**Background**

A purchasing association of foundries and machine shops tenders for industrial robot arms on behalf of its members. Their people grind castings, load machine tools and stack parts by hand, in dust and splashing coolant. One six-axis arm is to do all three jobs. The control cabinet is bought separately.

**Goals**

- Carry 20 kg at the tool flange, anywhere within a reach of 1,850 mm from the base axis to the wrist centre.
- Return to a taught point within ±0.1 mm.
- Travel: base ±150°; shoulder 140° forward and 70° back from upright; elbow 65° down and 100° up from a right angle; forearm roll ±160°; wrist bend ±120°; flange ±300°.
- Speed: 150°/s on the three main axes, 300°/s on forearm roll and wrist bend, 400°/s at the flange.
- Hold position when power fails, and know every joint's position when it returns, even after a change of backup supply.
- Allow grease in the three main joints to be renewed without taking a joint apart.

**Constraints**

- 400 arms a year.
- Supply: three-phase 220 V; rated motor power 12.85 kW in total.
- Sealing: IP54.
- Mass: 350 kg at most, for the members' workshop cranes.
- Mounting: existing plinths, 500 mm square, with four M16 anchors on a 340 mm square. The space behind is free.
- Tool flange: ISO 9409-1-125-6-M10.
- The three main axes need mechanical stops that halt the loaded arm from full speed. Repair afterwards is acceptable.
- The maker is an ordinary machine builder with machining, sheet-metal and assembly shops. It can call on foundries, moulders, forges, heat treaters, platers, and stockists of drives, bearings and electrical parts.

The designer's answer:

**What the stretched arm asks**

The hardest static case is the arm straight out and level. The payload weighs 196 N and hangs at the flange, 250 mm beyond the wrist centre.

I put the shoulder axis 205 mm ahead of the base axis. The upper arm is 915 mm, and the forearm 718 mm along and 135 mm up, so the reach is 205 + 915 + √(718² + 135²) = 1,851 mm. With the shoulder over the base axis, the payload's lever about J2 would be 2.10 m instead of 1.90 m, and the arm itself would be longer and heavier.

The payload alone asks 196 × 1.90 = 372 N m of J2. With the arm's own weight I estimate 1,500 N m.

**A shoulder without a balancer**

A balancer would allow a smaller reducer, but it adds a moving part in grinding dust. Without one, a 1,176 N m reducer is too small. I take a 1,960 N m cycloidal unit of ratio 129.

An 18 N m, 4.7 kW servo gives 18 × 129 × 0.85 = 1,974 N m, so the reducer sets the rating. The 7.2 N m motor that I use at the elbow would give only 790 N m here.

At 175°/s the motor turns at 3,763 rpm, within its 4,000. Its winding gives 0.8 N m an ampere, so the back EMF is 394 rad/s × 0.8 / √3 = 182 V, under the 220 V supply.

**Turning the base round its own cables**

A motor on the base axis would be simplest, but the harness would then have to loop round the outside through 340°. I use a hollow reducer with a standing cable tube of 57 mm bore, and set the motor 120 mm to one side.

Gears of 28 and 92 teeth with the reducer's 36.75 give 120.75 in all. The reducer limits J1 to 1,176 N m rated and 2,450 peak. Its bearings take 3,920 N m of tilt, against about 1,900 estimated with the stretched arm at rest.

The gears are case hardened and ground to 0.08 mm of backlash. At full reach that is 0.08 / 92 / 36.75 × 1,850 = 0.044 mm.

**Elbow and wrist**

| Axis | Drive | Rated, N m | Static need, N m (estimate) | Motor rpm at top speed |
|---|---|---|---|---|
| J3 | 1.9 kW, cycloidal 121 | 740 | 420 | 3,630 at 180°/s |
| J4 | 750 W, belt and strain wave, 76.5 | 99 | 71 | 4,208 at 330°/s |
| J5 | 400 W, belt and strain wave, 102 | 97 | 71 | 5,610 at 330°/s |
| J6 | 400 W, belt, mitre gears and strain wave, 63.75 | 58 | set by the tool's offset | 4,781 at 450°/s |

A J6 motor in line with the flange would avoid the mitre gears. Its power and encoder cables would have to cross the J5 bend, though, which swings through 270°. Both wrist motors therefore lie in the forearm, about 220 mm behind the wrist. Bending J5 then turns the J6 motor by 30/24 = 1.25° a degree, which the controller must correct.

The three last joints share one size of hollow strain-wave unit. Shims set the mitre gears' backlash.

**Castings that are also gearboxes and cable ducts**

At 400 sets a year, sand casting suits the large hollow pieces. Cores form the cable ways, faces and bores are machined, and walls carry about 1.2° of draft, twice that on the upper arm. Permanent moulds would still need sand cores for these interiors.

Base and turret are ductile iron, where mass does no harm to J2. Upper arm, elbow, forearm and wrist are A356 in temper T6. The upper arm is single-sided, so the elbow can fold past it and the harness stays on the far side. Its waist is 144 mm wide with 9 mm walls. Even J2's full 3,920 N m peak there gives under 40 MPa, against a yield of about 165 and a fatigue strength of about 60, so stiffness governs.

Round carriers, collars and pulleys are turned from 6061. Most flat covers are laser-cut steel, and their foam gaskets are cut on steel-rule dies. The tool flange is 42CrMo4, to keep its threads sound through many tool changes.

**Stopping a runaway**

J2 and J3 end on mild-steel cups that fold.

- **J2:** 38 kN over 34 mm absorbs 1,290 J, for an estimated 1,020 J. The drive's peak puts only 3,920 / 0.18 = 21.8 kN on the cup.
- **J3:** 16 kN over 21 mm absorbs 336 J, for about 190 J. The drive's peak gives 13.6 kN.
- **J1:** a dog meets a soft cast-steel blade, which bends. An estimated 1,540 J over about 42 mm needs a mean of 37 kN. What the 15 mm blade gives as it bends has still to be worked out.

These sums leave out the drive. The controller drops it just before the stops, but a runaway may be the controller's own doing, and then the drive pushes on while the metal folds. J2 brings 1,020 + 21.8 × 34 = 1,761 J to its 1,290 J cup, and J3 190 + 13.6 × 21 = 476 J to its 336 J. J1 gains about 510 J, which makes 2,050 J, or a mean of 49 kN over the same 42 mm, on a blade not yet shown to give 37. The stretched arm's weight puts another 1,500 / 0.18 = 8.3 kN on J2's cup, and its 8.3 × 34 = 282 J overfill that cup even with the drive dropped. Before any arm is released, cups, blade and the mounts that hold them must be resized for push and weight together, which may cost some of the travel beyond the brief's, and must halt the loaded arm in a test. J2's cups can't just push harder: 38,000 × 0.18 = 6,840 N m already nears the 7,840 of tilt that J1's bearings take for a moment. Longer cups together with a lower drive peak, or a larger J1 reducer, must make up the rest. The model still has the cups, blade and mounts at their old sizes.

Cups and blade are renewed after a crash. J4 to J6 have only the controller's limits.

**A harness that twists instead of rubbing**

Two latching connectors at the rear carry power and signals. Split seals grip every cable on both sides of J1, with 1.0 m free between them: 170° a metre, in cable for 360°. At J2 and J3 the harness makes sleeved loops, and at J4 the wrist leads run through the hollow joint.

The price is width: the loops stand about 465 mm out from the base axis on the far side, and the cell must leave that space. The brief promises only the space behind, so the members must be asked.

**Bought parts**

Servos with brakes and absolute encoders, reducers, belts, mitre gears, bearings, seals, connectors and glands are bought. Two lithium packs keep the encoder counts. Diodes join them, so one can be changed while the other works.

**Building and servicing it**

The turret is built with its J1 reducer and bolted to the base from below. The J2 drive and upper arm follow. The elbow is filled on the bench, then neck, forearm and wrist go on. The harness comes ready plugged. Its plugs inside elbow and forearm are reached through hand holes, and those of the J3 motor under the motor cover.

The J1 motor lifts out with its pinion and bearing. J1 takes grease at the base and lets it out at the drum. J2 and J3 have a plug on each side, some behind covers. The strain-wave units have no grease ports, so renewing their grease means opening the wrist or elbow.

**Check against the brief**

- **Reach:** met, 1,851 mm.
- **Payload:** met on estimated weights, with J2 at about 77% of its rating. A tool centred 100 mm ahead of the flange brings J5 to about 90 of 97 N m, too close to call until the wrist is weighed, so long tools must be lighter.
- **Repeatability ±0.1 mm:** to be tested, once the lost motion of reducers and belts is added to the J1 gears' 0.044 mm.
- **Travel:** met: ±170°; 160° and 80°; 76° and 112°; ±180°; ±135°; ±360°. The fork's gap would let the wrist bend to 138°, but there its barrel clears the cast forearm by only about 1 mm, which a rough casting can use up. At 135° it clears the gap's end by more than 5 mm, but its flanks pass the fork's cheeks with only about 2.5 mm, so castings need checking there. At the required 120° the flanks have over 5 mm.
- **Speed:** met, at 175, 175, 180, 330, 330 and 450°/s. Ramps take 0.5 s, and longer when stretched, which costs cycle time.
- **Holding:** met. J2's 25 N m brake holds 25 × 129 = 3,225 N m before losses, against about 1,500, and J5's holds 1.5 × 102 = 153 against 71.
- **Position memory:** met through the two packs.
- **Grease in the main joints:** met, through two plugs a joint; only covers come off.
- **Stops:** not met at J2, nor at J1 and J3 if the drive still pushes, and not shown at J1 even without that; all three to be resized with their mounts, then tested.
- **Supply and power:** met, 220 V and 2 × 4.7 + 1.9 + 0.75 + 2 × 0.4 = 12.85 kW.
- **IP54:** to be tested. The J3 motor cover has a cooling slot, so there the IP65 motor and its cable grommet do the sealing.
- **Mass:** estimated at 270 kg; a tally of the pieces comes nearer 304. Either is under 350, but it must be weighed.
- **Plinth and flange:** met. The foot is 410 mm square with holes on 340; the connectors reach 313 mm behind the axis, over the free space. The flange follows the ISO pattern.
- **Volume:** 400 a year suits the chosen processes. A few hole mouths on base, turret and elbow are out of a cutter's reach and are deburred by hand.

design.py (build123d, millimetres) builds the pieces and their assembly, and ends with product, the parts list, where each made piece names the folder of its shop programs. Its other words: bodies: what moves as one, the first standing still; joins: how the copies of a body hold; joints: a tree, each at 0 in the pose drawn; couples: gears, screws, belts and cables; cables: drawn only; order: each copy with the way it comes from, and how far; show: about six seconds of the product at work; stands: false if it is held, hung or bolted down; mounted: what a wall, door or bench holds; carries: the load of its use; yearly: how many are made in a year; spec: the ratings, loads, sizes and flows of such a product; drives: what moves each axis; tools: tool points with their payload; tolerances: datums, sizes and fits that matter, by piece. Part 1 of 6:

FILE: design.py
"""Six-axis industrial arm: 1,850 mm reach, 20 kg payload."""

import math
from functools import cache
from typing import NamedTuple

from build123d import *


SHOULDER_AHEAD, SHOULDER_HIGH = 205, 585
UPPER_ARM, ELBOW_RISE, FOREARM, WRIST = 915, 135, 718, 250
ARM_LEAN, FOREARM_DROOP, WRIST_BEND = 31, 3, 47
J1_TRAVEL, J2_FORWARD, J2_BACK, J3_DOWN, J3_UP, J4_TRAVEL, J5_TRAVEL, J6_TRAVEL = 170, 160, 80, 76, 112, 180, 135, 360

# ---- Shop standards
FIT = 0.04  # play on the diameter of a pilot
EASY_FIT = 0.15  # of a pilot that is set true as its screws are tightened
RACE_GRIP, RACE_PLAY, RACE_FLOAT = 0.01, 0.02, 0.5  # a bearing ring: pressed; pushed into an H7 seat; its room to find its place along it
LEAD_IN = 0.5
DRAFT = 1.2
PILOT = 3  # depth of a pilot
PITCH = {3: 0.5, 4: 0.7, 5: 0.8, 6: 1, 8: 1.25, 10: 1.5, 12: 1.75, 16: 2}
TAP_DRILL = {3: 2.5, 4: 3.3, 5: 4.2, 6: 5, 8: 6.8, 10: 8.5, 12: 10.2, 16: 14}
FINE = {10: 1, 16: 1.5}  # pitches of the plugs
CLEARANCE = {3: 3.4, 4: 4.5, 5: 5.5, 6: 6.6, 8: 9, 10: 11, 12: 13.5, 16: 18}
COUNTERBORE = {3: 6.5, 4: 8, 5: 9.5, 6: 11, 8: 14, 10: 18, 12: 20, 16: 30}
HEAD = {3: (5.5, 2.5), 4: (7, 3), 5: (8.5, 4), 6: (10, 5), 8: (13, 6), 10: (16, 8), 12: (18, 10)}  # ISO 4762: head, key
GROOVE = {2: (2.5, 1.5), 3: (4, 2.3)}  # face groove for an O-ring's cord: width, depth
DRILL_POINT, TWIST_POINT = 140, 118
DOWEL, DOWEL_LONG = 6, 16
DIAMOND_PLAY, DIAMOND_LAND, DIAMOND_WAIST = 0.02, 1, 4.6  # a pilot centres each side of a reducer, and a pin with a diamond head only clocks it
ZERO_DEEP = 7  # a reamed hole on each side of each joint: the two pins of the mastering gauge enter them only at that axis's zero
J1_ZERO, J2_ZERO, J3_ZERO, J5_ZERO, J6_ZERO = 120, 195, 15, 120, 30  # their angles round the axes; those of J4 and J6 lie on the far side
GASKET, GASKET_GAP = 2, 1.3  # closed-cell foam under every cover but the J3 motor's vented one: as cut, as squeezed
FLIP = Rot(180, 0, 0)
STANDING = (Align.CENTER, Align.CENTER, Align.MIN)


def polar(radius, angle):
    return (radius * math.cos(math.radians(angle)), radius * math.sin(math.radians(angle)))


def ring(count, circle):
    """Evenly spaced spots, half a step off the x axis."""
    return [polar(circle / 2, (k + 0.5) * 360 / count) for k in range(count)]


def corners(wide, high, centre=(0, 0)):
    return [(centre[0] + u * wide / 2, centre[1] + v * high / 2) for u, v in ((1, 1), (-1, 1), (-1, -1), (1, -1))]


def facing(way, x=0, y=0, z=0):
    """A place whose z looks along that axis. Spots on it are (x, y) on +Z, (x, z) on -Y and (y, z) on +X."""
    out, across = {"+Z": ((0, 0, 1), (1, 0, 0)), "-Z": ((0, 0, -1), (1, 0, 0)), "-Y": ((0, -1, 0), (1, 0, 0)),
                   "+Y": ((0, 1, 0), (1, 0, 0)), "+X": ((1, 0, 0), (0, 1, 0)), "-X": ((-1, 0, 0), (0, 1, 0))}[way]
    return Plane((x, y, z), across, out).location


def up(z):
    return Pos(0, 0, z)


def flipped(spots):
    return [(u, -v) for u, v in spots]


def on_gasket(seat):
    """Where the cover of that seat lies."""
    return seat * up(GASKET_GAP)


# ---- Bought units. A reducer's z runs from its output face to its motor; a motor's from its flange along its shaft.
class Cycloid(NamedTuple):
    carrier: float
    body: float
    flange: float
    flange_from: float
    flange_to: float
    width: float
    bore: float
    case_spots: list
    case_screw: int
    out_spots: list
    out_screw: int
    dowel_at: float
    ratio: float

    @property
    def case_dowel(self):
        """On the circle of the case's screws, midway between two."""
        return (round(math.hypot(*self.case_spots[0])), 0)


class Servo(NamedTuple):
    frame: float
    length: float
    flange: float
    spigot: float
    spots: list
    screw: int
    shaft: float
    shaft_long: float
    key: float
    key_proud: float
    end_screw: int
    torque: float


class Socket(NamedTuple):
    """A heavy-duty bulkhead housing. Each row of poles: its place along the frame in module slots, contact, columns, rows, pitch."""
    at: float
    screws: float
    poles: list

    @property
    def cut(self):
        return (35, self.screws - 21)

    @property
    def spots(self):
        return corners(32, self.screws)


class Race(NamedTuple):
    """A ball bearing or a lip seal."""
    bore: float
    outside: float
    width: float


J1_GEAR = Cycloid(176, 199, 250, 28, 52, 72, 71, ring(16, 230), 10, ring(8, 130), 12, 65, 36.75)
J2_GEAR = Cycloid(204, 240, 294, 52, 80, 104, 38, ring(12, 270), 12, ring(12, 160), 12, 80, 129)
J3_GEAR = Cycloid(150, 182, 222, 40, 62, 84, 36, ring(8, 204), 10, ring(8, 118), 10, 59, 121)
LARGE = Servo(142, 263, 14, 130, ring(4, 165), 10, 24, 50, 8, 3, 8, 18)
MEDIUM = Servo(130, 240, 12, 110, ring(4, 145), 8, 22, 50, 6, 2.5, 8, 7.2)
SMALL = Servo(80, 140, 8, 70, ring(4, 90), 6, 19, 35, 6, 2.5, 0, 2.39)
TINY = Servo(60, 118, 7, 50, ring(4, 70), 5, 14, 30, 5, 2, 0, 1.27)
WAVE_OUT, WAVE_FLANGE, WAVE_FROM, WAVE_TO, WAVE_LONG = 100, 142, 22, 50, 60  # strain-wave unit, size 32
WAVE_BORE, WAVE_HUB, WAVE_PILOT, WAVE_RATIO, WAVE_DOWEL = 36, 68, 42, 50, 33
WAVE_CASE_SPOTS, WAVE_OUT_SPOTS, WAVE_IN_SPOTS, WAVE_CASE_DOWEL = ring(12, 132), ring(8, 66), ring(4, 58), (65, 0)
SUN_BEARING, DRIVE_BEARING, FORK_BEARING = Race(80, 100, 10), Race(45, 58, 7), Race(50, 72, 12)
CROSS_BEARING, J6_BEARING, PINION_BEARING, NECK_BEARING = Race(15, 32, 9), Race(20, 47, 14), Race(40, 68, 15), Race(110, 140, 16)
TUBE_SEAL, NECK_SEAL, WRIST_SEAL, CROSS_SEAL, J6_SEAL = Race(65, 85, 10), Race(120, 140, 13), Race(100, 120, 12), Race(15, 28, 7), Race(20, 35, 7)
TUBE_RING, FACE_RING, J1_RING, J2_RING, J3_RING, LARGE_RING, MEDIUM_RING = (72, 2), (96, 3), (204, 3), (245, 3), (186, 2), (134, 2), (114, 2)  # O-rings: bore, cord
PLUG, SMALL_PLUG, PLUGS = 16, 10, {16: (12, 21), 10: (8, 14)}  # DIN 908 grease plugs: length, head
WASHERS = {12: (13, 24, 2.5), 10: (10.5, 18, 1.6), 6: (6.4, 12, 1.6)}  # ISO 7089 and ISO 7092, hardened: bore, outside, thickness
LUG_THICK, LUG_LONG, LUG_BARREL = 0.8, 18, 5.6  # DIN 46234 ring terminal for M6
# The J2 and J3 stops end in mild steel cups that fold in a crash and are then renewed; a polyurethane cap on each takes a slow touch.
# J2: 38 kN over 34 mm is 1,290 J, for the 1,020 of the loaded arm at full speed. J3: 16 kN over 21 mm is 340 J, for 190. Each force is above the drive's peak
J2_CRUSH, J3_CRUSH, CRUSH_BORE, CRUSH_FLOOR, CRUSH_SCREW = (29, 52), (27.4, 34), 25, 3, (6, 12)  # across, long
BUMPER, BUMPER_LONG, BUMPER_SPIGOT = 30, 8, 4
STOP_DOWEL, STOP_DOWEL_LONG, OVERRUN = 10, 24, 3  # the caps are met so many degrees past the controller's limits, where it has dropped the drives
EYEBOLT, EYEBOLT_THREAD, EYEBOLT_SUNK = 12, 22, 1.5  # DIN 580, 340 kg each, screwed in for lifting only
GLAND, GLAND_PITCH, GLAND_HOLE, GLAND_HEAD, GLAND_THREAD, GLAND_FLATS, GLAND_NUT = 50, 1.5, 50.5, 30, 14, 56, 8  # split, EN 62444: its hole passes the largest plug of J3 to J6
BUNDLE, BUNDLE_SLEEVE = 25, 28  # the nine cables that go up the arm: bare, sleeved

# ---- Base
FOOT, FOOT_THICK, FOOT_CORNER, FOOT_PAD, FOOT_RELIEF = 410, 22, 25, 95, 4
ANCHOR_SQUARE, FOOT_DOWELS = 340, [(-170, 120), (170, -125)]
FOOT_EYES = corners(250, 360)  # the folded robot is lifted by four eyebolts in its foot
CONE_FOOT, CONE_WAIST, CONE_TOP, CONE_BREAK, BASE_HIGH = 177, 159, 157, 172, 245  # three radii, two heights
BASE_WALL, DECK = 9, 25
BOX_BACK, BOX_HALF, BOX_TOP, BOX_BLEND, BOX_EDGE = 281, 107, 188, 8, 2
HATCH_AT, HATCH_WIDE, HATCH_HIGH, HATCH_THICK, HATCH_SEAT = (214, 103), 112, 144, 12, -108
HATCH_WINDOW, HATCH_SPOTS = (82, 114), corners(98, 130)
PANEL_AT, PANEL_WIDE, PANEL_HIGH, PANEL_THICK = 106, 214, 168, 4
PANEL_WINDOW, PANEL_SPOTS = (168, 126), corners(190, 146) + [(21, 73), (21, -73)]
POWER_SOCKET = Socket(-8, 130, [*((slot, 6, 2, 1, 16) for slot in (2.5, 1.5, 0.5)), (-0.3, 4, 3, 1, 10), (-0.75, 1.6, 4, 1, 7), (-2, 2.5, 4, 5, 5.4)])  # size 24B, six slots
SIGNAL_SOCKET = Socket(50, 103, [(slot, 1.6, 4, 3, 4.4) for slot in (1.5, 0.5, -0.5, -1.5)])  # size 16B, four slots
SOCKETS, MODULE_SLOT, EARTH_AT = (POWER_SOCKET, SIGNAL_SOCKET), 14.6, (-50, -54)
RELIEF_AT, RELIEF, RELIEF_THICK, RELIEF_SPOTS, SPACER_LONG = 21, 116, 12, [(0, 51), (0, -51)], 100  # the harness's strain relief
BOX_ROOF, BASE_EARTH = BOX_TOP - BASE_WALL - 6, (200, 42)
FLOOR_COVER, FLOOR_THICK, FLOOR_SUNK, FLOOR_SPOTS = 368, 2, 8, ring(8, 355)  # shuts the base from below
J1_FACE = BASE_HIGH - 4
INLET_FLAT, INLET_FLAT_FROM, INLET_HIGH, INLET_RIB = 155, 216, 229, 22  # J1's grease goes in under the reducer, through a rib of the deck
INLET_AT, INLET_BORE, INLET_RING = (0, 65), 6, (9, 2)
TUBE_BORE, TUBE_COLLAR, TUBE_COLLAR_THICK, TUBE_FROM, TUBE_TO = 57, 84, 4, 215, 374
TUBE_COLLAR_PLAY = 0.1  # taken up by its O-ring
MOUTH_BUSH, MOUTH_BUSH_LONG, MOUTH_BUSH_LIP = 61, 8, (64.6, 3)  # keeps the harness off the tube's lower edge
GUIDE, GUIDE_FROM, GUIDE_TO = 88, 397, 408
GUIDE_NECK, GUIDE_PILOT, GUIDE_PILOT_LONG = 72, TUBE_SEAL.bore + 2, 9
# A harness seal has one hole for each cable. Its ring and four screws draw it into a cone, where it closes on every cable: it seals them, and holds them against pull and twist
SEAL_LONG, SEAL_CONE, SEAL_OVER, SEAL_LIP, SEAL_LIP_GAP = 10, 63, 2.6, 3, 2.4  # its cone and oversize; its flange as moulded, as squeezed
SEAL_RING_BORE, SEAL_RING_THICK, SEAL_SPOTS = 54, 3, corners(64, 42)
POWER_CABLES, ENCODER_CABLE, WRIST_LEAD, THIN_LEAD, EARTH_LEAD = {3: 9, 4: 7, 5: 7, 6: 7}, 6, 6, 3, 4  # diameters
CORE, CORES, CORE_SLEEVE = 4.5, 5, 13  # J1 and J2 are fed by single leads: three phases and a brake pair
HARNESS_RING, CORE_RING = (10.5, 8.9), (5.2, 3.9)  # radius at which the cables of a bundle lie: in the seals, in a sleeve
HARNESS_IN_TUBE, TURRET_CABLES = (-11, 0), {(1, "power"): (13, 8.5), (1, "encoder"): (6, 20.5), (2, "power"): (13, -8.5), (2, "encoder"): (6, -20.5)}
HARNESS_PLACES = {(3, "power"): None, (2, "earth"): 2, (6, "encoder"): 41, (5, "encoder"): 85, (5, "power"): 132,
                  (6, "power"): 182, (4, "power"): 232, (4, "encoder"): 279, (3, "encoder"): 323}  # angle on the ring
SLACK_TURN = [(0, 0, 222), (0, 0, 187), (91, -56, 78), (-42, -174, 20), (-132, -44, 55), (-132, 78, 107), (154, RELIEF_AT, PANEL_AT)]  # of the harness in the base
SEAL_TURN = -18  # how far that turn rolls the harness
STOP_SEAT, STOP_SPOTS = BOX_TOP + 2, [(258, 38), (258, -38)]
STOP_FOOT, STOP_FOOT_HIGH = (239, 277, 58), 42
STOP_BLADE, STOP_ROOT = 15, 5  # the blade bends before its screws give, about a rounded root: thickness, radius
STOP_STEPS = [(176, 0), (277, 0), (277, 42), (266, 78), (232, 78), (226, 105), (176, 105)]
BUFFER, BUFFER_THICK, BUFFER_SPOTS = [(190, 30), (234, 30), (234, 72), (226, 105), (190, 105)], 8, [(200, 46), (223, 46)]
CELL, CELL_LONG, CRADLE, STRAP_WIDE, STRAP_THICK, STRAP_HALF, STRAP_SPOTS = 26, 50, 5, 24, 1.5, 48, [(0, 41), (0, -41)]
BOARD, BOARD_THICK, BOARD_AT, BOARD_SPOTS, BOARD_LIFT = (44, 64), 1.6, (-57, 18), corners(35, 55), 6
BOARD_INPUTS, BOARD_OUTPUT = [(-7, 20), (7, 20)], (0, -16)

# ---- Turret
SKIRT, SKIRT_BORE, SKIRT_FROM = 148, 137, BASE_HIGH + 3
RIM, RIM_FROM, RIM_TO, DRUM, DRUM_TOP = 174, 298, 319, 162, 385
TURRET_WALL, ROOF_PAD = 11, (142, 228, 354)  # the roof is thicker under the neck: from angle, to angle, underside
J1_OUTLET, J1_OUTLET_DEEP = (95, 85), 1.5
LUG_FRONT, LUG_REAR, LUG_WIDE, LUG_TOP, MARK_AT, MARK_WIDE = 211, 196, 50, 326, -112, 32
DOG_REACH, DOG_FROM, DOG_WIDE, DOG_THICK, DOG_SPOTS = 226, 157, 28, 26, [(-171, 0), (-195, 0)]
DOG_SLOT_FROM, DOG_SLOT_DEEP, DOG_SLOT_CORNER = 151, 6, 6  # the slot in the lug takes the blow, not the screws
J1_MODULE, PINION_TEETH, CENTRE_TEETH, BACKLASH = 2, 28, 92, 0.04  # off each gear: 0.08 in the mesh
J1_MOTOR_ANGLE = -63
J1_MOTOR_AT = polar(J1_MODULE * (PINION_TEETH + CENTRE_TEETH) / 2, J1_MOTOR_ANGLE)
PEDESTAL, PEDESTAL_BORE, PEDESTAL_FROM, PEDESTAL_PLUG, PEDESTAL_BLEND = 68, 100, 335, 368, 6
PINION_BOSS, PINION_BOSS_FROM, PINION_BEARING_AT, PINION_WAY = 62, 345, 348, 63  # the pinion's bearing, just above its teeth
PAD, PAD_FROM, PAD_TO, ADAPTOR, ADAPTOR_THICK, ADAPTOR_BORE = 156, 430, 447, 160, 10, 70
SUN_FLANGE, SUN_TOP, SUN_BORE, SUN_SPOTS = 110, 84, 70, ring(8, 97)
GEAR_FROM, GEAR_WIDE, SUN_BEARING_AT = J1_FACE + SUN_TOP - PILOT, 20, 347
DISC, DISC_NEAR, DISC_FAR, BOSS_ROOT, BOSS_TOP, BOSS_FACE = 155, -10, 48, 117, 103, -42
BOSS_PLUG, PLUG_BOSS, PLUG_BOSS_SUNK = 88, (31, 22), 2  # the J2 grease plug's swelling on the motor boss: its radii at root and top
NECK_REAR, NECK_WEB, NECK_RIB, NECK_FLARE = -52, 18, 17, -82
NECK_FRONT = [(-347, 560), (-292, 460), (-138, 354)]
STEP_AT, STEP_SIZE, STEP_TOP = (-112, -92), (48, 40), 394
TURRET_EYES = [(*STEP_AT, STEP_TOP - EYEBOLT_SUNK), (180, 0, LUG_TOP - EYEBOLT_SUNK), (-170, 19, SHOULDER_HIGH + 146)]  # seats of three eyebolts round its centre of mass
J2_LUG, J2_LUG_FROM, J2_LUG_REACH = (164, 196), 20, 122  # radii about J2; from y, to y
J2_LUG_FOOT = [(-135, 340), (-85, 340), (-85, 378)]  # ties it to the drum along its whole length
BRACKET = [(-76, 422), (-50, 422), (-50, 488), (-44, 488), (-44, 482), (16, 482), (16, 580), (0, 598), (0, 655), (-62, 655), (-52, 620), (-52, 550), (-76, 486)]
BRACKET_THICK, BRACKET_SPOTS, BRACKET_TIE_HOLES = 3, [(-62, 436), (-62, 464)], [(-15, 549), (6, 549)]
BRACKET_SHELF, CLAMP_AT = (-44, 16, 476, 41), (-14, 80)  # from x, to x, height, reach
CLAMP, CLAMP_SPOTS = (54, 24, 42), [(21, 0), (-21, 0)]

# ---- Upper arm: its z runs from J2 to J3
ARM_NEAR, ARM_PARTING, ARM_WALL, ARM_EDGE = 125, 165, 9, 16
ARM_FACE = ARM_NEAR + PILOT
ARM_ROWS = [(0, 119, 238), (90, 108, 237), (190, 93, 233), (320, 79, 224), (480, 72, 213), (640, 72, 205), (790, 78, 201), (915, 87, 200)]  # along, half width, far face
HUBS = [(0, 125, 100, 243, J2_GEAR), (UPPER_ARM, 92, 73, 208, J3_GEAR)]  # along, radius, cup radius, far face, reducer
HUB_FLOOR, HUB_COVER, HUB_WAY = 148, 3, (60, 40, 178)  # cable way: wide, high, at y
J2_STOP, J2_STOP_AT, J2_STOP_SPOTS, J2_STOP_CORNER = (64, 30, 40), 180, [(-20, 0), (20, 0)], 5
J2_STOP_POCKET, J2_STOP_PAD = 10, (88, 42)  # each block sits in a pocket
J2_EAR_AT, J2_EAR_FROM = -52, 105  # the ear of the second block, which meets the turret's lug from behind
J3_STOP, J3_STOP_HIGH, J3_STOP_PAD = (128, 160, -9, 43), 32, 32  # radii, angles from the arm's centre line; the angle to which its seat runs
J3_STOP_AT = (J3_STOP[0] + J3_STOP[1]) / 2
J3_STOP_SPOTS = [polar(J3_STOP_AT, -90 + a) for a in (8, 24)]
J3_STOP_DOWELS = [polar(J3_STOP_AT, -90 + a) for a in (0, 16)]
ARM_BOSS, ARM_BOSS_AT, ARM_BOSS_TURN, ARM_BOSS_SPOTS = (48, 22), (-72, 172), 112, [(-13, 0), (13, 0)]
ARM_EARTH = 55

# ---- Elbow: origin on J3, x along the forearm toward the back
ELBOW_HALF, ELBOW_FRONT, ELBOW_BACK, ELBOW_TOP, ELBOW_EAVES, ELBOW_ROOF = 88, -162, 80, 303, 264, 52
ELBOW_WALL, J3_HOUSING, BARREL, BARREL_RING, BARREL_FACE, RING_WIDE = 8, 124, 88, 96, -215, 11
GUSSET, GUSSET_FAR = [(-190, 70), (-190, 38), (-140, -2), (-104, -62), (0, 0), (0, 70)], 28
GUSSET_ROOM = [(-172, 46), (-172, 40), (-133, 5), (-118, -22), (-60, -10), (-40, 90), (-128, 90), (-128, 46)]
RIDGES, RIDGE_WIDE, RIDGE_HALF, RIDGE_HIGH = (-92, -6), 26, 56, 12
NOSE_BOSS, NOSE_BOSS_AT, NOSE_BOSS_OUT, NOSE_BOSS_BLEND = 44, 250, 18, 4
TAG_AT, TAG, TAG_SPOTS = (-68, 186), (62, 30), [(17, 0), (-17, 0)]
J3_MOTOR_FACE, J3_MOTOR_TURN = -ELBOW_HALF, 45
J4_SEAT, BULKHEAD, BULKHEAD_THICK, J3_DRAIN = -158, 15, 12, polar(74, -45)
COUPLER_AT, COUPLER_HIGH = 54, {"power": 171, "encoder": 141}  # the wrist cables' two connectors stand out beside the hand hole
COUPLER, COUPLER_ENDS, COUPLER_FLANGE, COUPLER_SPOTS = (10, 28), (-40, 33), 2.5, [(-12.5, 9), (-12.5, -9)]
GUARD, GUARD_WALL, GUARD_FROM, GUARD_TO, GUARD_BOSS = 54, 2, -134, 7, 10  # a standing tube round the J4 drive shaft
# On each side of J4 a cap squeezes a four-hole rubber insert, and the wrist's leads in it, into the notch of a plate
ANCHOR, ANCHOR_THICK, ANCHOR_SPOTS, ANCHOR_LIFT, ANCHOR_TURN, ANCHOR_SUNK = (60, 40), 8, [(53, 11), (53, -11)], 40, 180, 5
INSERT, INSERT_SQUEEZED, INSERT_LIP, WRIST_LAY = 20, 18, 1, 4  # its holes lie so far off the J4 axis each way
ANCHOR_CAP, ANCHOR_CAP_SPOTS = (40, 10, 3), [(15, 0), (-15, 0)]
J3_LUG, J3_LUG_FROM, J3_LUG_REACH, J3_LUG_ROOT = 40, 122, 121, 36  # the two lugs that meet the J3 stop, and their roots in the housing
OPENING = [(68, 92), (68, 252), (38, 284), (-38, 284), (-68, 252), (-68, 92)]
BACK_COVER = [(86, 80), (86, 262), (51, 299), (-51, 299), (-86, 262), (-86, 80)]
BACK_THICK, BACK_SPOTS = 13, [(s * 77, z) for z in (255, 175, 100) for s in (1, -1)]
MOTOR_WINDOW, PLUG_WINDOW = (86, 90, 236), (34, 40, 194)  # the J4 motor and its plugs pass the bulkhead: wide, high, at z
HUMP_WAY, HUMP_HOLE, HUMP_CABLES = (150, 132), 50, {"power": -6, "encoder": 6}  # the way to the J3 motor: radius, angle
SIDE_AT, SIDE_FACE, SIDE_COVER, SIDE_WINDOW = (-98, 190), 92, (104, 132, 3), (80, 108)  # the hand hole in the far wall, whose cover takes the harness
SIDE_SPOTS = corners(92, 120) + [(46, 0), (-46, 0)]
HOOD_ROWS = [  # depth from the elbow's side, corners (x, z): a fluted drum with a hump over the motor's plugs
    (0, [(118, -30), (122, 11), (117, 43), (89, 83), (61, 92), (46, 113), (-4, 127), (-34, 136), (-56, 162), (-110, 152), (-142, 116), (-143, 76),
         (-103, 8), (-112, -40), (-82, -88), (-26, -119), (25, -120), (64, -104), (92, -80), (104, -46)]),
    (95, [(116, -29), (120, 11), (115, 42), (87, 81), (59, 89), (45, 111), (-4, 123), (-33, 120), (-55, 139), (-100, 132), (-129, 104), (-131, 70),
          (-101, 8), (-110, -39), (-80, -87), (-25, -117), (24, -118), (63, -102), (90, -78), (101, -45)]),
    (232, [(113, -28), (117, 11), (112, 41), (85, 78), (56, 85), (43, 107), (-4, 117), (-32, 98), (-52, 103), (-76, 88), (-94, 66), (-101, 40),
           (-96, 8), (-104, -38), (-76, -84), (-24, -114), (23, -115), (61, -99), (87, -76), (96, -43)]),
    (282, [(80, -19), (82, 7), (77, 29), (61, 55), (46, 68), (30, 76), (-3, 82), (-26, 78), (-38, 74), (-55, 63), (-70, 47), (-78, 29),
           (-82, 6), (-77, -29), (-55, -62), (-18, -81), (17, -81), (43, -70), (62, -54), (74, -35)])]
HOOD_WALL, HOOD_EAR, HOOD_EAR_THICK, HOOD_BEAD = 5, 10, 7, (4, 12)
HOOD_SPOTS = [(64, 108), (-26, 147), (-122, 18), (-59, -112), (113, -50)]
HOOD_SLOT, HOOD_SLOT_AT, HOOD_SLOT_ANGLE = (34, 112), 172, 241
COLLAR, COLLAR_FRONT, COLLAR_STEP, COLLAR_GROOVE, COLLAR_SPOTS = 176, -290, -255, -236, ring(8, 158)
COLLAR_DOWEL = (79, 0)  # clocks the collar, and with it the J4 mastering hole
NECK, NECK_BORE, NECK_PILOT, NECK_FRONT_FACE, NECK_FLOOR = 125, 80, 88, -366, 12
NECK_SPOTS, NECK_DOWEL = [polar(53, a + b) for a in (0, 180) for b in (-36, -13, 13, 36)], (0, 53)
SEAL_SLEEVE_LONG = 17  # the neck seal's hardened track
J4_TUBE, J4_TUBE_WALL, J4_TUBE_END, DRIVE_BORE, DRIVE_SHANK, DRIVE_END = 30, 2, 51, 34, 48, 52
BUSH_BORE, BUSH_LONG, BUSH_LIP = 22, 8, 1.5  # in both mouths of the J4 tube

# ---- Forearm and wrist: origin at the wrist centre
OVAL, OVAL_SPAN, FORK_HALF, GAP_HALF, FORK_WALL = 90, 200, 133, 87, 7
GAP_BEND = J5_TRAVEL + 3  # the gap is cast for a little more than the full bend, as castings vary
OVAL_RIM, OVAL_DOME, OVAL_HIGH, OVAL_WALL, POCKET = 4, 75, 25, 4, 76
OVAL_SPOTS = [(-83, 0), (OVAL_SPAN + 83, 0)] + corners(148, 166, (OVAL_SPAN / 2, 0))
STUB_END, STUB_HALF, STUB_CHAMFER, STUB_WALL = FOREARM + NECK_FRONT_FACE, 79, 24, 14
NOSE, NOSE_HALF, NOSE_WINDOW, NOSE_COVER, NOSE_SPOTS = 181, 47, (122, 76), (156, 88, 2), corners(140, 50)
TOP_AT, TOP_COVER, TOP_WINDOW, TOP_SPOTS, TOP_WALL = (294, 76), (92, 104, 2), (68, 80), corners(80, 92), 10  # the hand hole over the wrist motors' plugs
CHEEK_BOSS, CHEEK_FACE, LEDGE, CHEEK_WINDOW = 72, 81, 122, (80, 64, 227)
HUB, HUB_HALF, WRIST_BARREL, WRIST_FACE, WRIST_SWELL = 78, 79, 85, -193, (-135, -72)
WRIST_BOSS_AT, WRIST_BOSS = -140, (28, 4)
WRIST_OUTLET_AT = -31  # under the hub, in line with the set screw of the J6 shaft's gear
CAP, FLANGE_THICK = 148, 24
FLANGE, FLANGE_RECESS, FLANGE_RECESS_DEEP, FLANGE_SPOTS, FLANGE_PIN = 160, 80, 8, ring(6, 125), (62.5, 0)  # ISO 9409-1-125-6-M10
TRUNNION, TRUNNION_PILOT, TRUNNION_THICK, TRUNNION_SPOTS, TRUNNION_NOSE, CARRIER_THICK = 110, 84, 8, ring(8, 97), 44, 20
HUB_ROOM, HUB_FLOOR_AT, WEB = 69, 63, (-68, -50)
WEB_BOSS, WEB_BOSS_TO, WEB_WAY, J6_BEARING_AT, J6_SEAL_AT = 50, -41, 30, -66, -44  # a lip seal keeps the hub's grease from the J6 bearing and the barrel
MITRE_MODULE, MITRE_TEETH, MITRE_FACE, MITRE_BACK, MITRE_HUB, MITRE_BORE, MITRE_BACKLASH = 2, 20, 8, 37, 34, 14, 0.09
MITRE_SHIM, MITRE_SHIM_THICK = 20, 0.5  # DIN 988, behind each mitre gear: the pack is chosen at assembly to set its mounting distance and the backlash

# ---- Belts, HTD 5M
BELT_PITCH, BELT_WIDE, BELT_THICK, PITCH_OVER = 5, 12, 1.6, 0.57
GAP_DEEP, GAP_ROUND, GAP_FLANK, TIP_ROUND = 2.16, 1.6, 6, 0.5  # the HTD 5M groove: depth, radius of its floor, flare of a flank, radius at the tips
PULLEY_HUB, PULLEY_FLANGE, PULLEY_TEETH, PULLEY_LIP = 7, 2, 13, 3
J4_BELT, J5_BELT, J6_BELT = (32, 48, 400), (24, 48, 620), (24, 30, 575)  # teeth at the motor, at the joint; length
J4_PULLEY_BORE, J4_PULLEYS_FROM, WRIST_PULLEYS_FROM = 42, 24, 128
J4_PLATE = [(63, -46), (63, 16), (36, 45), (-36, 45), (-63, 16), (-63, -46)]
J4_PLATE_THICK, J4_PLATE_SPOTS = 6, corners(106, 40, (0, -14))
WRIST_PLATE, WRIST_PLATE_THICK, WRIST_PLATE_SPOTS, SLOT_TRAVEL = (68, 104), 5, corners(30, 86, (-2, 0)), 4


def pulley_radius(teeth):
    return teeth * BELT_PITCH / (2 * math.pi) - PITCH_OVER


def belt_span(belt):
    """Centre distance at which that belt is taut."""
    small, large, length = belt
    rest = length - BELT_PITCH * (small + large) / 2
    return (rest + math.sqrt(rest ** 2 - 2 * ((large - small) * BELT_PITCH / math.pi) ** 2)) / 4


# ---- Where the links stand, and where each unit sits on its link
ON_BASE = Location()
ON_ARM = Pos(-SHOULDER_AHEAD, 0, SHOULDER_HIGH) * Rot(0, ARM_LEAN, 0)
ON_ELBOW = ON_ARM * up(UPPER_ARM) * Rot(0, -ARM_LEAN - FOREARM_DROOP, 0)
ON_FOREARM = ON_ELBOW * Pos(-FOREARM, 0, ELBOW_RISE)
ON_WRIST = ON_FOREARM * Rot(0, -WRIST_BEND, 0)

J1_UNIT = up(J1_FACE)
J1_PAD = Pos(*J1_MOTOR_AT, PAD_TO)
J1_MOTOR = J1_PAD * up(ADAPTOR_THICK) * FLIP
J2_AXIS = facing("-Y", -SHOULDER_AHEAD, 0, SHOULDER_HIGH)
J2_UNIT = J2_AXIS * up(-ARM_FACE) * Rot(0, 0, 15)
J2_MOTOR = J2_AXIS * up(-BOSS_FACE) * FLIP * Rot(0, 0, 180)
J2_OUTPUT, J3_OUTPUT = (facing("-Y", 0, ARM_FACE, z) for z in (0, UPPER_ARM))
J3_UNIT = facing("-Y", 0, ARM_FACE, 0)
J3_MOTOR = facing("+Y", 0, J3_MOTOR_FACE, 0) * Rot(0, 0, 90 + J3_MOTOR_TURN)
J4_UNIT = facing("+X", J4_SEAT - WAVE_TO, 0, ELBOW_RISE)
J4_MOTOR = facing("+X", BULKHEAD, 0, ELBOW_RISE + belt_span(J4_BELT))
J5_UNIT = facing("+Y", 0, HUB_HALF - PILOT, 0)
J5_MOTOR = facing("+Y", belt_span(J5_BELT), LEDGE, 0)
J6_MOTOR = facing("-Y", belt_span(J6_BELT), -LEDGE, 0)
J6_UNIT = facing("+X", FLANGE_THICK - PILOT - WRIST, 0, 0)
CROSS_AXIS = facing("-Y")
NEAR_SEAT = facing("-Y", 0, -(HUB_HALF - PILOT + WAVE_FROM), 0)
HATCH = facing("-Y", HATCH_AT[0], HATCH_SEAT, HATCH_AT[1])
PANEL_SEAT = facing("+X", BOX_BACK, 0, PANEL_AT)
PANEL, BATTERY_COVER = on_gasket(PANEL_SEAT), on_gasket(HATCH)
FLOOR = facing("-Z", 0, 0, FLOOR_SUNK)
HOOD = facing("-Y", 0, -ELBOW_HALF, 0)
BACK = facing("+X", ELBOW_BACK, 0, 0)
SIDE_SEAT = facing("+Y", SIDE_AT[0], SIDE_FACE, SIDE_AT[1])
CHEEKS = [facing("-Y", 0, -FORK_HALF, 0), facing("+Y", 0, FORK_HALF, 0)]
NOSE_FACE, TOP_SEAT = facing("-X", NOSE, 0, 0), Pos(TOP_AT[0], 0, TOP_AT[1])
COUPLER_SEATS = {kind: facing("+X", BULKHEAD, COUPLER_AT, high) for kind, high in COUPLER_HIGH.items()}
BRACKET_SEAT = facing("-Y", 0, DISC_FAR + BRACKET_THICK, 0)


# ---- Features that many pieces share
class Holes(NamedTuple):
    """Drilled from the place's plane, against its z."""
    place: Location
    spots: list
    drill: float
    depth: float
    tap: int = 0
    thread: float = 0
    sink: float = 0
    sink_deep: float = 0
    ream: bool = False
    fine: float = 0
    jig: bool = False  # reamed on the drill press, down to the twist drill's cone


class Seat(NamedTuple):
    """A machined round recess below the place's plane; with inner, a ring-shaped one."""
    place: Location
    across: float
    depth: float
    inner: float = 0
    lead_in: float = LEAD_IN


class Turned(NamedTuple):
    """Contours of (diameter, z), z rising, and grooves of (diameter, from, to)."""
    outside: list
    bores: tuple = ()
    grooves: tuple = ()


def tapped(place, spots, size, thread, depth=None):
    return Holes(place, spots, TAP_DRILL[size], depth or thread + math.ceil(2 * PITCH[size]), size, thread)


def tapped_through(place, spots, size, thick):
    return tapped(place, spots, size, thick + math.ceil(2 * PITCH[size]))


def plug_port(place, size, thread, depth):
    return Holes(place, [(0, 0)], size - FINE[size], depth, size, thread, fine=FINE[size])


def cleared(place, spots, size, thick, sunk=0):
    return Holes(place, spots, CLEARANCE[size], thick + 1, sink=COUNTERBORE[size] if sunk else 0, sink_deep=sunk)


def spot_faced(place, spots, size, deep):
    return Holes(place * up(deep), spots, 0, 0, sink=COUNTERBORE[size], sink_deep=deep)


def eye_seat(place, spots, deep):
    """For the collar of an eyebolt, which is as wide as the seat of an M16."""
    return spot_faced(place, spots, 16, deep)


def reamed(place, spots, size, depth, jig=False):
    return Holes(place, spots, size, depth, ream=True, jig=jig)


def zero_hole(axis, radius, angle, along):
    """In a round face about that joint's axis."""
    return reamed(axis * Rot(0, 0, angle) * facing("+X", radius, 0, along), [(0, 0)], DOWEL, ZERO_DEEP, jig=True)


def dowel_hole(place, spot, jig=False):
    return reamed(place, [spot], DOWEL, DOWEL_LONG / 2 + 1, jig)


def ring_groove(place, o_ring):
    width, depth = GROOVE[o_ring[1]]
    middle = o_ring[0] + o_ring[1]
    return Seat(place, middle + width, depth, middle - width, 0)


def point_of(drill, angle=DRILL_POINT):
    return drill / 2 / math.tan(math.radians(angle / 2))


def outline(points, radius=0, plane=Plane.XY):
    with BuildSketch(plane) as sketch:
        Polygon(*points, align=None)
        if radius:
            fillet(sketch.vertices(), radius)
    return sketch.sketch


def facing_up(points):
    """The same corners, anticlockwise."""
    turn = sum(a[0] * b[1] - a[1] * b[0] for a, b in zip(points, points[1:] + points[:1]))
    return points if turn > 0 else points[::-1]


def flat(points, radius=0, place=Location()):
    return place * outline(facing_up(list(points)), radius)


def oblong(wide, high, radius, place=Location()):
    return flat(corners(wide, high), radius, place)


def disc(across, place=Location()):
    with BuildSketch() as sketch:
        Circle(across / 2)
    return place * sketch.sketch


def half_section(points, rounds=()):
    """A section of (radius, z) to revolve about z; rounds: (corner's index, radius)."""
    with BuildSketch() as sketch:
        Polygon(*facing_up(list(points)), align=None)
        for index, radius in rounds:
            fillet(sketch.vertices().sort_by_distance((*points[index], 0))[0], radius)
    return Plane.XZ * sketch.sketch


def spun(points, rounds=(), place=Location()):
    with BuildPart() as part:
        revolve(half_section(points, rounds), Axis.Z)
    return place * part.part


def tube(bore, outside, start, end):
    return spun([(bore / 2, start), (outside / 2, start), (outside / 2, end), (bore / 2, end)])


def sector(inner, outer, start, end, place=Location()):
    with BuildSketch() as sketch:
        with BuildLine():
            ThreePointArc(*(polar(outer, a) for a in (start, (start + end) / 2, end)))
            Line(polar(outer, end), polar(inner, end))
            ThreePointArc(*(polar(inner, a) for a in (end, (start + end) / 2, start)))
            Line(polar(inner, start), polar(outer, start))
        make_face()
    return place * sketch.sketch


def steps(start, *rows, bore=False, blind=0):
    """A turned contour through rows of (diameter, z where it ends, chamfers). blind: -1 or 1, the end at which a bore is shut."""
    way, points = -1 if bore else 1, []
    for k, (d, end, *edge) in enumerate(rows):
        c, begin = edge[0] if edge else LEAD_IN, rows[k - 1][1] if k else start
        first = way * (d - rows[k - 1][0]) > 2 * c if k else blind >= 0
        last = way * (d - rows[k + 1][0]) > 2 * c if k + 1 < len(rows) else blind <= 0
        points += [(d - 2 * c * way, begin), (d, begin + c)] if first and c else [(d, begin)]
        c = edge[-1] if edge else LEAD_IN
        points += [(d, end - c), (d - 2 * c * way, end)] if last and c else [(d, end)]
    return points


def about_axis(contour):
    return half_section([(0, contour[0][1]), *((d / 2, z) for d, z in contour), (0, contour[-1][1])])


def turn(shape):
    """Adds a turned body to the piece being built."""
    revolve(about_axis(shape.outside), Axis.Z)
    for bore in shape.bores:
        revolve(about_axis(bore), Axis.Z, mode=Mode.SUBTRACT)
    for d, start, end in shape.grooves:
        revolve(half_section([(d / 2, start), (d, start), (d, end), (d / 2, end)]), Axis.Z, mode=Mode.SUBTRACT)


def hole_section(h):
    points = [(0, 0)]
    if h.sink:
        points += [(h.sink / 2, 0), (h.sink / 2, -h.sink_deep)]
    top = -h.sink_deep
    if h.tap:
        points += [(h.tap / 2, top), (h.tap / 2, -h.thread)]
        top = -h.thread
    if h.ream:
        pilot = h.drill - 0.2
        floor = [(0, -h.depth - point_of(pilot, TWIST_POINT))] if h.jig else [(pilot / 2, -h.depth - 1), (0, -h.depth - 1 - point_of(pilot))]
        return points + [(h.drill / 2, top), (h.drill / 2, -h.depth), (pilot / 2, -h.depth), *floor]
    return points + ([(h.drill / 2, top), (h.drill / 2, -h.depth), (0, -h.depth - point_of(h.drill))] if h.drill else [(0, top)])


def machine(*features):
    """Cuts seats and holes out of the piece being built."""
    for f in features:
        if isinstance(f, Seat):
            r, c = f.across / 2, f.lead_in
            mouth = [(r, -c), (r + c, 0)] if c else [(r, 0)]
            add(spun([(f.inner / 2, 0), (f.inner / 2, -f.depth), (r, -f.depth), *mouth], place=f.place), mode=Mode.SUBTRACT)
        else:
            tool = spun(hole_section(f))
            add([f.place * Pos(*spot) * tool for spot in f.spots], mode=Mode.SUBTRACT)


def edges_at(part, axis, value):
    return part.edges().filter_by(lambda e: all(abs(tuple(e @ t)[axis] - value) < 0.01 for t in (0, 0.3, 0.6, 1)))


# ---- Castings: each has a skin, the room that its core leaves, and what is machined
@cache
def base_skin():
    with BuildPart() as part:
        extrude(oblong(FOOT, FOOT, FOOT_CORNER, up(FOOT_THICK)), -FOOT_THICK, taper=DRAFT)
        for turned in (0, 90):
            extrude(oblong(FOOT - 2 * FOOT_PAD, 2 * FOOT, 0, Rot(0, 0, turned)), FOOT_RELIEF, taper=30, mode=Mode.SUBTRACT)
        add(base_cone())
        fillet(edges_at(part, 2, FOOT_THICK).filter_by(GeomType.CIRCLE).filter_by(lambda e: abs(e.radius - CONE_FOOT) < 1), 12)
        add(connector_box())
        extrude(oblong(HATCH_WIDE, HATCH_HIGH, 6, HATCH), -8)
        extrude(flat([(STOP_STEPS[0][0], -STOP_FOOT[2]), (STOP_FOOT[1], -STOP_FOOT[2]), (STOP_FOOT[1], STOP_FOOT[2]), (STOP_STEPS[0][0], STOP_FOOT[2])], 6, up(STOP_SEAT)), -6)
    return part.part


def base_cone():
    return spun([(0, FOOT_THICK), (CONE_FOOT, FOOT_THICK), (CONE_WAIST, CONE_BREAK), (CONE_TOP, BASE_HIGH), (0, BASE_HIGH)], [(3, 2)])


def connector_box():
    """With the cone, into which it blends."""
    with BuildPart() as part:
        add(base_cone())
        lean = (BOX_TOP - FOOT_THICK) * math.tan(math.radians(DRAFT))
        with BuildSketch(Plane.YZ.offset(BOX_BACK)) as section:
            Polygon((-BOX_HALF, FOOT_THICK), (BOX_HALF, FOOT_THICK), (BOX_HALF - lean, BOX_TOP), (lean - BOX_HALF, BOX_TOP), align=None)
            fillet(section.vertices().group_by(Axis.Y)[-1], 9)
        extrude(amount=-BOX_BACK)
        fillet(part.edges(Select.NEW).filter_by(lambda e: e.geom_type != GeomType.LINE and e.center().Z > FOOT_THICK + 1), BOX_BLEND)
        fillet(edges_at(part, 0, BOX_BACK).filter_by(lambda e: e.center().Z > FOOT_THICK + 1), BOX_EDGE)
    return part.part


@cache
def base_room():
    with BuildPart() as part:
        under, inner = BASE_HIGH - DECK, CONE_WAIST - BASE_WALL
        add(spun([(0, 0), (CONE_FOOT - BASE_WALL + 2, 0), (inner, CONE_BREAK), (inner - 1, BASE_HIGH - 12), (112, BASE_HIGH - 12), (92, under), (0, under)], [(3, 8)]))
        with BuildSketch(Plane.YZ.offset(BOX_BACK - 14)) as section:
            side, floor, roof = BOX_HALF - BASE_WALL - 3, FOOT_THICK + BASE_WALL, BOX_ROOF
            Polygon((-side, floor), (side, floor), (side, roof), (-side, roof), align=None)
            fillet(section.vertices(), 10)
        extrude(amount=-BOX_BACK + 60)
        extrude(oblong(*PANEL_WINDOW, 10, PANEL_SEAT), -20)
        extrude(oblong(*HATCH_WINDOW, 10, HATCH), -20)
        extrude(oblong(INLET_RIB, 80, 4, Pos(0, inner - 25, under - 1)), DECK, mode=Mode.SUBTRACT)
    return part.part


COLLAR_SEAT = J1_UNIT * up(-TUBE_COLLAR_THICK - TUBE_COLLAR_PLAY)
BASE_SEATS = [Seat(up(BASE_HIGH), J1_GEAR.carrier + FIT, BASE_HIGH - J1_FACE), Seat(J1_UNIT, TUBE_COLLAR + 0.2, TUBE_COLLAR_THICK + TUBE_COLLAR_PLAY),
              Seat(COLLAR_SEAT, TUBE_SEAL.bore + FIT, DECK), ring_groove(COLLAR_SEAT, TUBE_RING), ring_groove(J1_UNIT, FACE_RING),
              ring_groove(J1_UNIT * Pos(*INLET_AT), INLET_RING), Seat(FLIP, FLOOR_COVER + 2, FLOOR_SUNK, lead_in=0)]
J1_INLET = facing("+Y", 0, INLET_FLAT, INLET_HIGH)
DECK_SCREWS = up(BASE_HIGH - DECK + 2) * FLIP
BASE_HOLES = [cleared(up(FOOT_THICK), corners(ANCHOR_SQUARE, ANCHOR_SQUARE), 16, FOOT_THICK, 2), reamed(up(FOOT_THICK), FOOT_DOWELS, 10, FOOT_THICK + 1),
              cleared(J1_UNIT, J1_GEAR.out_spots, 12, DECK), spot_faced(DECK_SCREWS, J1_GEAR.out_spots, 12, 4), reamed(J1_UNIT, [(J1_GEAR.dowel_at, 0)], DOWEL, 9),
              tapped_through(up(STOP_SEAT), STOP_SPOTS, 12, 18), cleared(up(STOP_SEAT), [BASE_EARTH], 6, STOP_SEAT - BOX_ROOF),
              tapped(FLOOR, FLOOR_SPOTS, 4, 8), Holes(J1_UNIT, [INLET_AT], INLET_BORE, J1_FACE - INLET_HIGH),
              tapped_through(FLIP, FOOT_EYES, EYEBOLT, FOOT_THICK)]
FOOT_EYE_SEATS = eye_seat(up(FOOT_THICK - EYEBOLT_SUNK), FOOT_EYES, EYEBOLT_SUNK)
BASE_SIDE_HOLES = [tapped(PANEL_SEAT, PANEL_SPOTS, 5, 11), tapped(HATCH, HATCH_SPOTS, 4, 9), plug_port(J1_INLET, SMALL_PLUG, 12, INLET_FLAT - INLET_AT[1] + 4),
                   zero_hole(ON_BASE, CONE_TOP + 1, J1_ZERO, BASE_HIGH - 7)]


def make_base():
    with BuildPart() as part:
        add(base_skin())
        add(base_room(), mode=Mode.SUBTRACT)
        extrude(oblong(CONE_TOP, 10, 0, Pos(0, INLET_FLAT + 5, INLET_FLAT_FROM)), BASE_HIGH, mode=Mode.SUBTRACT)
        machine(*BASE_SEATS, *BASE_HOLES, FOOT_EYE_SEATS, *BASE_SIDE_HOLES)
    return part.part

def front_rib():
    """The rib that sweeps from the shoulder disc down to the drum, and grows deeper as it goes."""
    with BuildPart() as part:
        with BuildSketch(Plane.XZ.offset(-DISC_FAR + 6)):
            with BuildLine():
                inner = [(NECK_FRONT[0][0] + 8, NECK_FRONT[0][1]), (NECK_FRONT[1][0] + 13, NECK_FRONT[1][1] + 11), (NECK_FRONT[2][0] + 28, NECK_FRONT[2][1])]
                FilletPolyline(*NECK_FRONT, radius=150)
                FilletPolyline(*inner, radius=150)
                Line(NECK_FRONT[0], inner[0])
                Line(NECK_FRONT[2], inner[2])
            make_face()
        extrude(amount=DISC_FAR - NECK_FLARE, dir=(0, -1, 0))
        top, foot = NECK_FRONT[0][1], NECK_FRONT[2][1]
        extrude(flat([(DISC_NEAR + 2, top), (NECK_FLARE, foot), (DISC_FAR, foot), (DISC_FAR, top)], place=facing("+X")), -2 * SHOULDER_AHEAD, mode=Mode.INTERSECT)
    return part.part


@cache
def turret_drum():
    with BuildPart() as part:
        add(spun([(0, SKIRT_FROM), (SKIRT - 1, SKIRT_FROM), (SKIRT, RIM_FROM), (RIM, RIM_FROM), (RIM - 0.5, RIM_TO), (DRUM, RIM_TO), (DRUM - 1.5, DRUM_TOP), (0, DRUM_TOP)], [(4, 4), (5, 5), (6, 10)]))
        extrude(oblong(LUG_FRONT + LUG_REAR, LUG_WIDE, 6, Pos((LUG_REAR - LUG_FRONT) / 2, 0, RIM_FROM)), LUG_TOP - RIM_FROM, taper=DRAFT)
        extrude(oblong(36, MARK_WIDE, 4, Rot(0, 0, MARK_AT) * Pos(RIM - 6, 0, RIM_FROM)), LUG_TOP - RIM_FROM - 2, taper=3)
    return part.part


@cache
def turret_skin():
    with BuildPart() as part:
        add(turret_drum())
        add(spun([(0, PEDESTAL_FROM), (PEDESTAL, PEDESTAL_FROM), (PEDESTAL, PAD_FROM), (PEDESTAL + 6, PAD_FROM), (PEDESTAL + 6, PAD_TO), (0, PAD_TO)], [(1, 6), (2, 5)], Pos(*J1_MOTOR_AT)))
        fillet(part.edges(Select.NEW), PEDESTAL_BLEND)
        extrude(oblong(PAD, PAD, 8, J1_PAD), PAD_FROM - PAD_TO)
        add(spun([(0, -12), (19, -12), (16, 0), (0, 0)], place=PEDESTAL_PLUG_AT))
        extrude(oblong(*STEP_SIZE, 6, Pos(*STEP_AT, STEP_TOP)), -22)
        add(spun([(0, -DISC_FAR), (DISC, -DISC_FAR), (DISC, -DISC_NEAR), (BOSS_ROOT, -DISC_NEAR), (BOSS_TOP, -BOSS_FACE), (0, -BOSS_FACE)], [(2, 7), (3, 6), (4, 6)], J2_AXIS * Rot(0, 0, 80)))
        root = BOSS_FACE - DISC_NEAR - 1
        add(spun([(0, root), (PLUG_BOSS[0], root), (PLUG_BOSS[1], -PLUG_BOSS_SUNK), (0, -PLUG_BOSS_SUNK)], [(2, 4)], BOSS_PLUG_AT))
        web = [(NECK_FRONT[1][0] + 6, NECK_FRONT[1][1] + 5), (NECK_FRONT[2][0] + 12, NECK_FRONT[2][1]), (NECK_REAR - 4, NECK_FRONT[2][1]), (NECK_REAR - 4, SHOULDER_HIGH - 30)]
        extrude(flat(web, place=facing("-Y", 0, DISC_FAR - 10, 0)), NECK_WEB)
        add(front_rib())
        rear = [(DISC_FAR, DRUM_TOP - 15), (DISC_FAR, SHOULDER_HIGH - 30), (DISC_NEAR + 4, SHOULDER_HIGH - 30), (NECK_FLARE + 22, DRUM_TOP - 15)]
        extrude(flat(rear, place=facing("+X", NECK_REAR)), -NECK_RIB - 3)
        extrude(j2_lug_outline(), J2_LUG_REACH - J2_LUG_FROM)
    return part.part


J2_MEETS = [Rot(0, 0, 90 + J2_FORWARD + OVERRUN), Rot(0, 0, 90 + J2_EAR_AT - J2_BACK - OVERRUN)]  # where each block stands as it meets its buffer
J2_LUG_FACE = J2_STOP[0] / 2 + BUMPER_LONG + J2_CRUSH[1]
J2_CRUSH_SEATS = [J2_AXIS * meets * facing(way, J2_STOP_AT, side * J2_LUG_FACE, BUMPER / 2 - J2_LUG_REACH) for meets, way, side in zip(J2_MEETS, ("-Y", "+Y"), (1, -1))]


def j2_lug_outline():
    ends = [[tuple((meets * Pos(r, side * J2_LUG_FACE)).position)[:2] for r in J2_LUG[::side]] for meets, side in zip(J2_MEETS, (1, -1))]
    foot = [(x + SHOULDER_AHEAD, z - SHOULDER_HIGH) for x, z in J2_LUG_FOOT]
    return flat(ends[0] + foot + ends[1], 2, J2_AXIS * up(-J2_LUG_REACH))


def crush_hole(seat):
    return tapped(seat, [(0, 0)], CRUSH_SCREW[0], CRUSH_SCREW[1] - 1)


PEDESTAL_PLUG_AT = facing("-Y", J1_MOTOR_AT[0], J1_MOTOR_AT[1] - PEDESTAL - 5, PEDESTAL_PLUG)
BOSS_PLUG_AT = J2_AXIS * Pos(0, BOSS_PLUG, -BOSS_FACE)
J1_CASE_SEAT = J1_UNIT * up(J1_GEAR.flange_to) * FLIP
J2_CASE_SEAT = J2_UNIT * up(J2_GEAR.flange_to) * FLIP
SUN_SEAT = up(SUN_BEARING_AT) * FLIP
STOCK = 3  # left on cored seats


@cache
def turret_room():
    with BuildPart() as part:
        seat, roof, wall, bore = J1_FACE + J1_GEAR.flange_to, DRUM_TOP - TURRET_WALL, DRUM - TURRET_WALL - 1, J1_GEAR.body / 2
        boss = SUN_BEARING.outside / 2 + 11
        add(spun([(0, SKIRT_FROM), (SKIRT_BORE, SKIRT_FROM), (SKIRT_BORE, seat), (bore, seat), (bore, RIM_TO - 3), (wall, RIM_TO - 3), (wall, roof), (boss + 4, roof),
                  (boss, SUN_BEARING_AT), (0, SUN_BEARING_AT)], [(5, 6), (6, 8), (7, 6)]))
        extrude(sector(boss - 6, wall + 4, *ROOF_PAD[:2], up(ROOF_PAD[2])), DRUM_TOP - ROOF_PAD[2], dir=(0, 0, 1), mode=Mode.SUBTRACT)
        add(spun([(0, PINION_BOSS_FROM), (PINION_BOSS, PINION_BOSS_FROM), (PINION_BOSS + 2, DRUM_TOP), (0, DRUM_TOP)], [(1, 5)], Pos(*J1_MOTOR_AT)), mode=Mode.SUBTRACT)
        cored, floor = PINION_WAY / 2 - STOCK, PINION_BEARING_AT + PINION_BEARING.width
        add(spun([(0, RIM_TO - 1), (34, RIM_TO - 1), (34, PINION_BOSS_FROM), (cored, PINION_BOSS_FROM), (cored, floor), (PEDESTAL_BORE / 2, floor), (PEDESTAL_BORE / 2, PAD_TO), (0, PAD_TO)],
                 place=Pos(*J1_MOTOR_AT)))
        spigot = J2_GEAR.width - J2_GEAR.flange_to + 1
        add(spun([(0, 0), (J2_GEAR.body / 2, 0), (J2_GEAR.body / 2, -spigot), (112, -spigot), (98, -50), (70, -66), (60, -66), (60, BOSS_FACE - DISC_FAR), (0, BOSS_FACE - DISC_FAR)], place=J2_CASE_SEAT))
    return part.part


SUN_DEEP = SUN_BEARING.width + RACE_FLOAT
TUBE_SEAL_AT = SUN_BEARING_AT + SUN_BEARING.width + 3
J1_OUTLET_AT = Pos(*J1_OUTLET, DRUM_TOP - J1_OUTLET_DEEP)
PINION_SEAT, PINION_DEEP = Pos(*J1_MOTOR_AT, PINION_BEARING_AT + PINION_BEARING.width), PINION_BEARING.width + RACE_FLOAT
DOG_PLACE = up(RIM_FROM + DOG_SLOT_DEEP) * FLIP
DOG_SLOT, DOG_SLOT_AT = (DOG_REACH - DOG_SLOT_FROM, DOG_WIDE + EASY_FIT), Pos(-(DOG_REACH + DOG_SLOT_FROM) / 2, 0, RIM_FROM) * FLIP
TURRET_SEATS = [Seat(J1_CASE_SEAT, J1_GEAR.body + FIT, 24), ring_groove(J1_CASE_SEAT, J1_RING), Seat(SUN_SEAT, SUN_BEARING.outside + RACE_PLAY, SUN_DEEP),
                Seat(SUN_SEAT * up(-SUN_DEEP), 94, 3 - RACE_FLOAT, lead_in=0), Seat(up(TUBE_SEAL_AT) * FLIP, TUBE_SEAL.outside, TUBE_SEAL.width),
                Seat(up(TUBE_SEAL_AT + TUBE_SEAL.width) * FLIP, GUIDE_PILOT, 16), Seat(J1_PAD, PEDESTAL_BORE + 2, 6),
                Seat(J2_CASE_SEAT, J2_GEAR.body + FIT, J2_GEAR.width - J2_GEAR.flange_to + 1), ring_groove(J2_CASE_SEAT, J2_RING),
                Seat(J2_MOTOR * FLIP, LARGE.spigot + FIT, 5), ring_groove(J2_MOTOR * FLIP, LARGE_RING), ring_groove(J1_PAD, MEDIUM_RING),
                Seat(PINION_SEAT, PINION_BEARING.outside + RACE_PLAY, PINION_DEEP), Seat(PINION_SEAT * up(-PINION_DEEP), PINION_WAY, 3, lead_in=0)]
TURRET_HOLES = [tapped(J1_CASE_SEAT, J1_GEAR.case_spots, 10, 14), tapped_through(DOG_PLACE, DOG_SPOTS, 12, LUG_TOP - RIM_FROM - DOG_SLOT_DEEP), tapped_through(J1_PAD, LARGE.spots, 10, PAD_TO - PAD_FROM),
                tapped(J2_CASE_SEAT, J2_GEAR.case_spots, 12, 30, DISC_FAR - DISC_NEAR + 1), tapped(facing("+Y", 0, DISC_FAR, 0), flipped(BRACKET_SPOTS), 6, 12),
                tapped(J2_MOTOR * FLIP, LARGE.spots, 10, 19), spot_faced(J1_OUTLET_AT, [(0, 0)], SMALL_PLUG, J1_OUTLET_DEEP), plug_port(J1_OUTLET_AT, SMALL_PLUG, 12, 14),
                plug_port(BOSS_PLUG_AT, SMALL_PLUG, 12, 42), dowel_hole(J1_CASE_SEAT, J1_GEAR.case_dowel), dowel_hole(J2_CASE_SEAT, J2_GEAR.case_dowel)]
TURRET_SIDE_HOLES = [plug_port(PEDESTAL_PLUG_AT, SMALL_PLUG, 12, 26), *map(crush_hole, J2_CRUSH_SEATS),
                     zero_hole(ON_BASE, SKIRT, J1_ZERO, SKIRT_FROM + 8), zero_hole(J2_AXIS, DISC + 1, J2_ZERO, 10 - DISC_FAR)]

TURRET_EYE_SEATS = [eye_seat(Pos(*at), [(0, 0)], deep) for at, deep in zip(TURRET_EYES, (EYEBOLT_SUNK, EYEBOLT_SUNK, SHOULDER_HIGH + DISC - TURRET_EYES[2][2]))]
TURRET_EYE_HOLES = [tapped(Pos(*at), [(0, 0)], EYEBOLT, thread) for at, thread in zip(TURRET_EYES, (EYEBOLT_THREAD, LUG_TOP - RIM_FROM + 3, EYEBOLT_THREAD))]


def make_turret():
    with BuildPart() as part:
        add(turret_skin())
        add(turret_room(), mode=Mode.SUBTRACT)
        extrude(oblong(*DOG_SLOT, DOG_SLOT_CORNER, DOG_SLOT_AT), -DOG_SLOT_DEEP, mode=Mode.SUBTRACT)
        machine(*TURRET_SEATS, *TURRET_HOLES, *TURRET_SIDE_HOLES, *TURRET_EYE_SEATS, *TURRET_EYE_HOLES)
    return part.part


def arm_section(along, half, far, wall=0):
    near, far, half, lean = ARM_NEAR + 2 + wall, far - wall, half - wall, math.tan(math.radians(2 * DRAFT))
    side = [(half - lean * (ARM_PARTING - near), near), (half, ARM_PARTING), (half - lean * (far - ARM_PARTING), far)]
    with BuildSketch(Plane.XY.offset(along)) as sketch:
        Polygon(*side, *((-x, y) for x, y in side[::-1]), align=None)
        fillet(sketch.vertices().group_by(Axis.Y)[0], ARM_EDGE - wall)
        fillet(sketch.vertices().group_by(Axis.Y)[-1], 1.5 * ARM_EDGE - wall)
    return sketch.sketch


def hub_place(along):
    return facing("+Y", 0, 0, along)


ARM_SIDE = facing("-Y", 0, ARM_NEAR, 0)
J2_STOP_PADS = [ARM_SIDE * Rot(0, 0, turned) * Pos(0, J2_STOP_AT) for turned in (0, J2_EAR_AT)]
J2_STOP_SEATS = [pad * up(-J2_STOP_POCKET) for pad in J2_STOP_PADS]
J2_POCKET = (J2_STOP[0] + EASY_FIT, J2_STOP[1] + EASY_FIT)
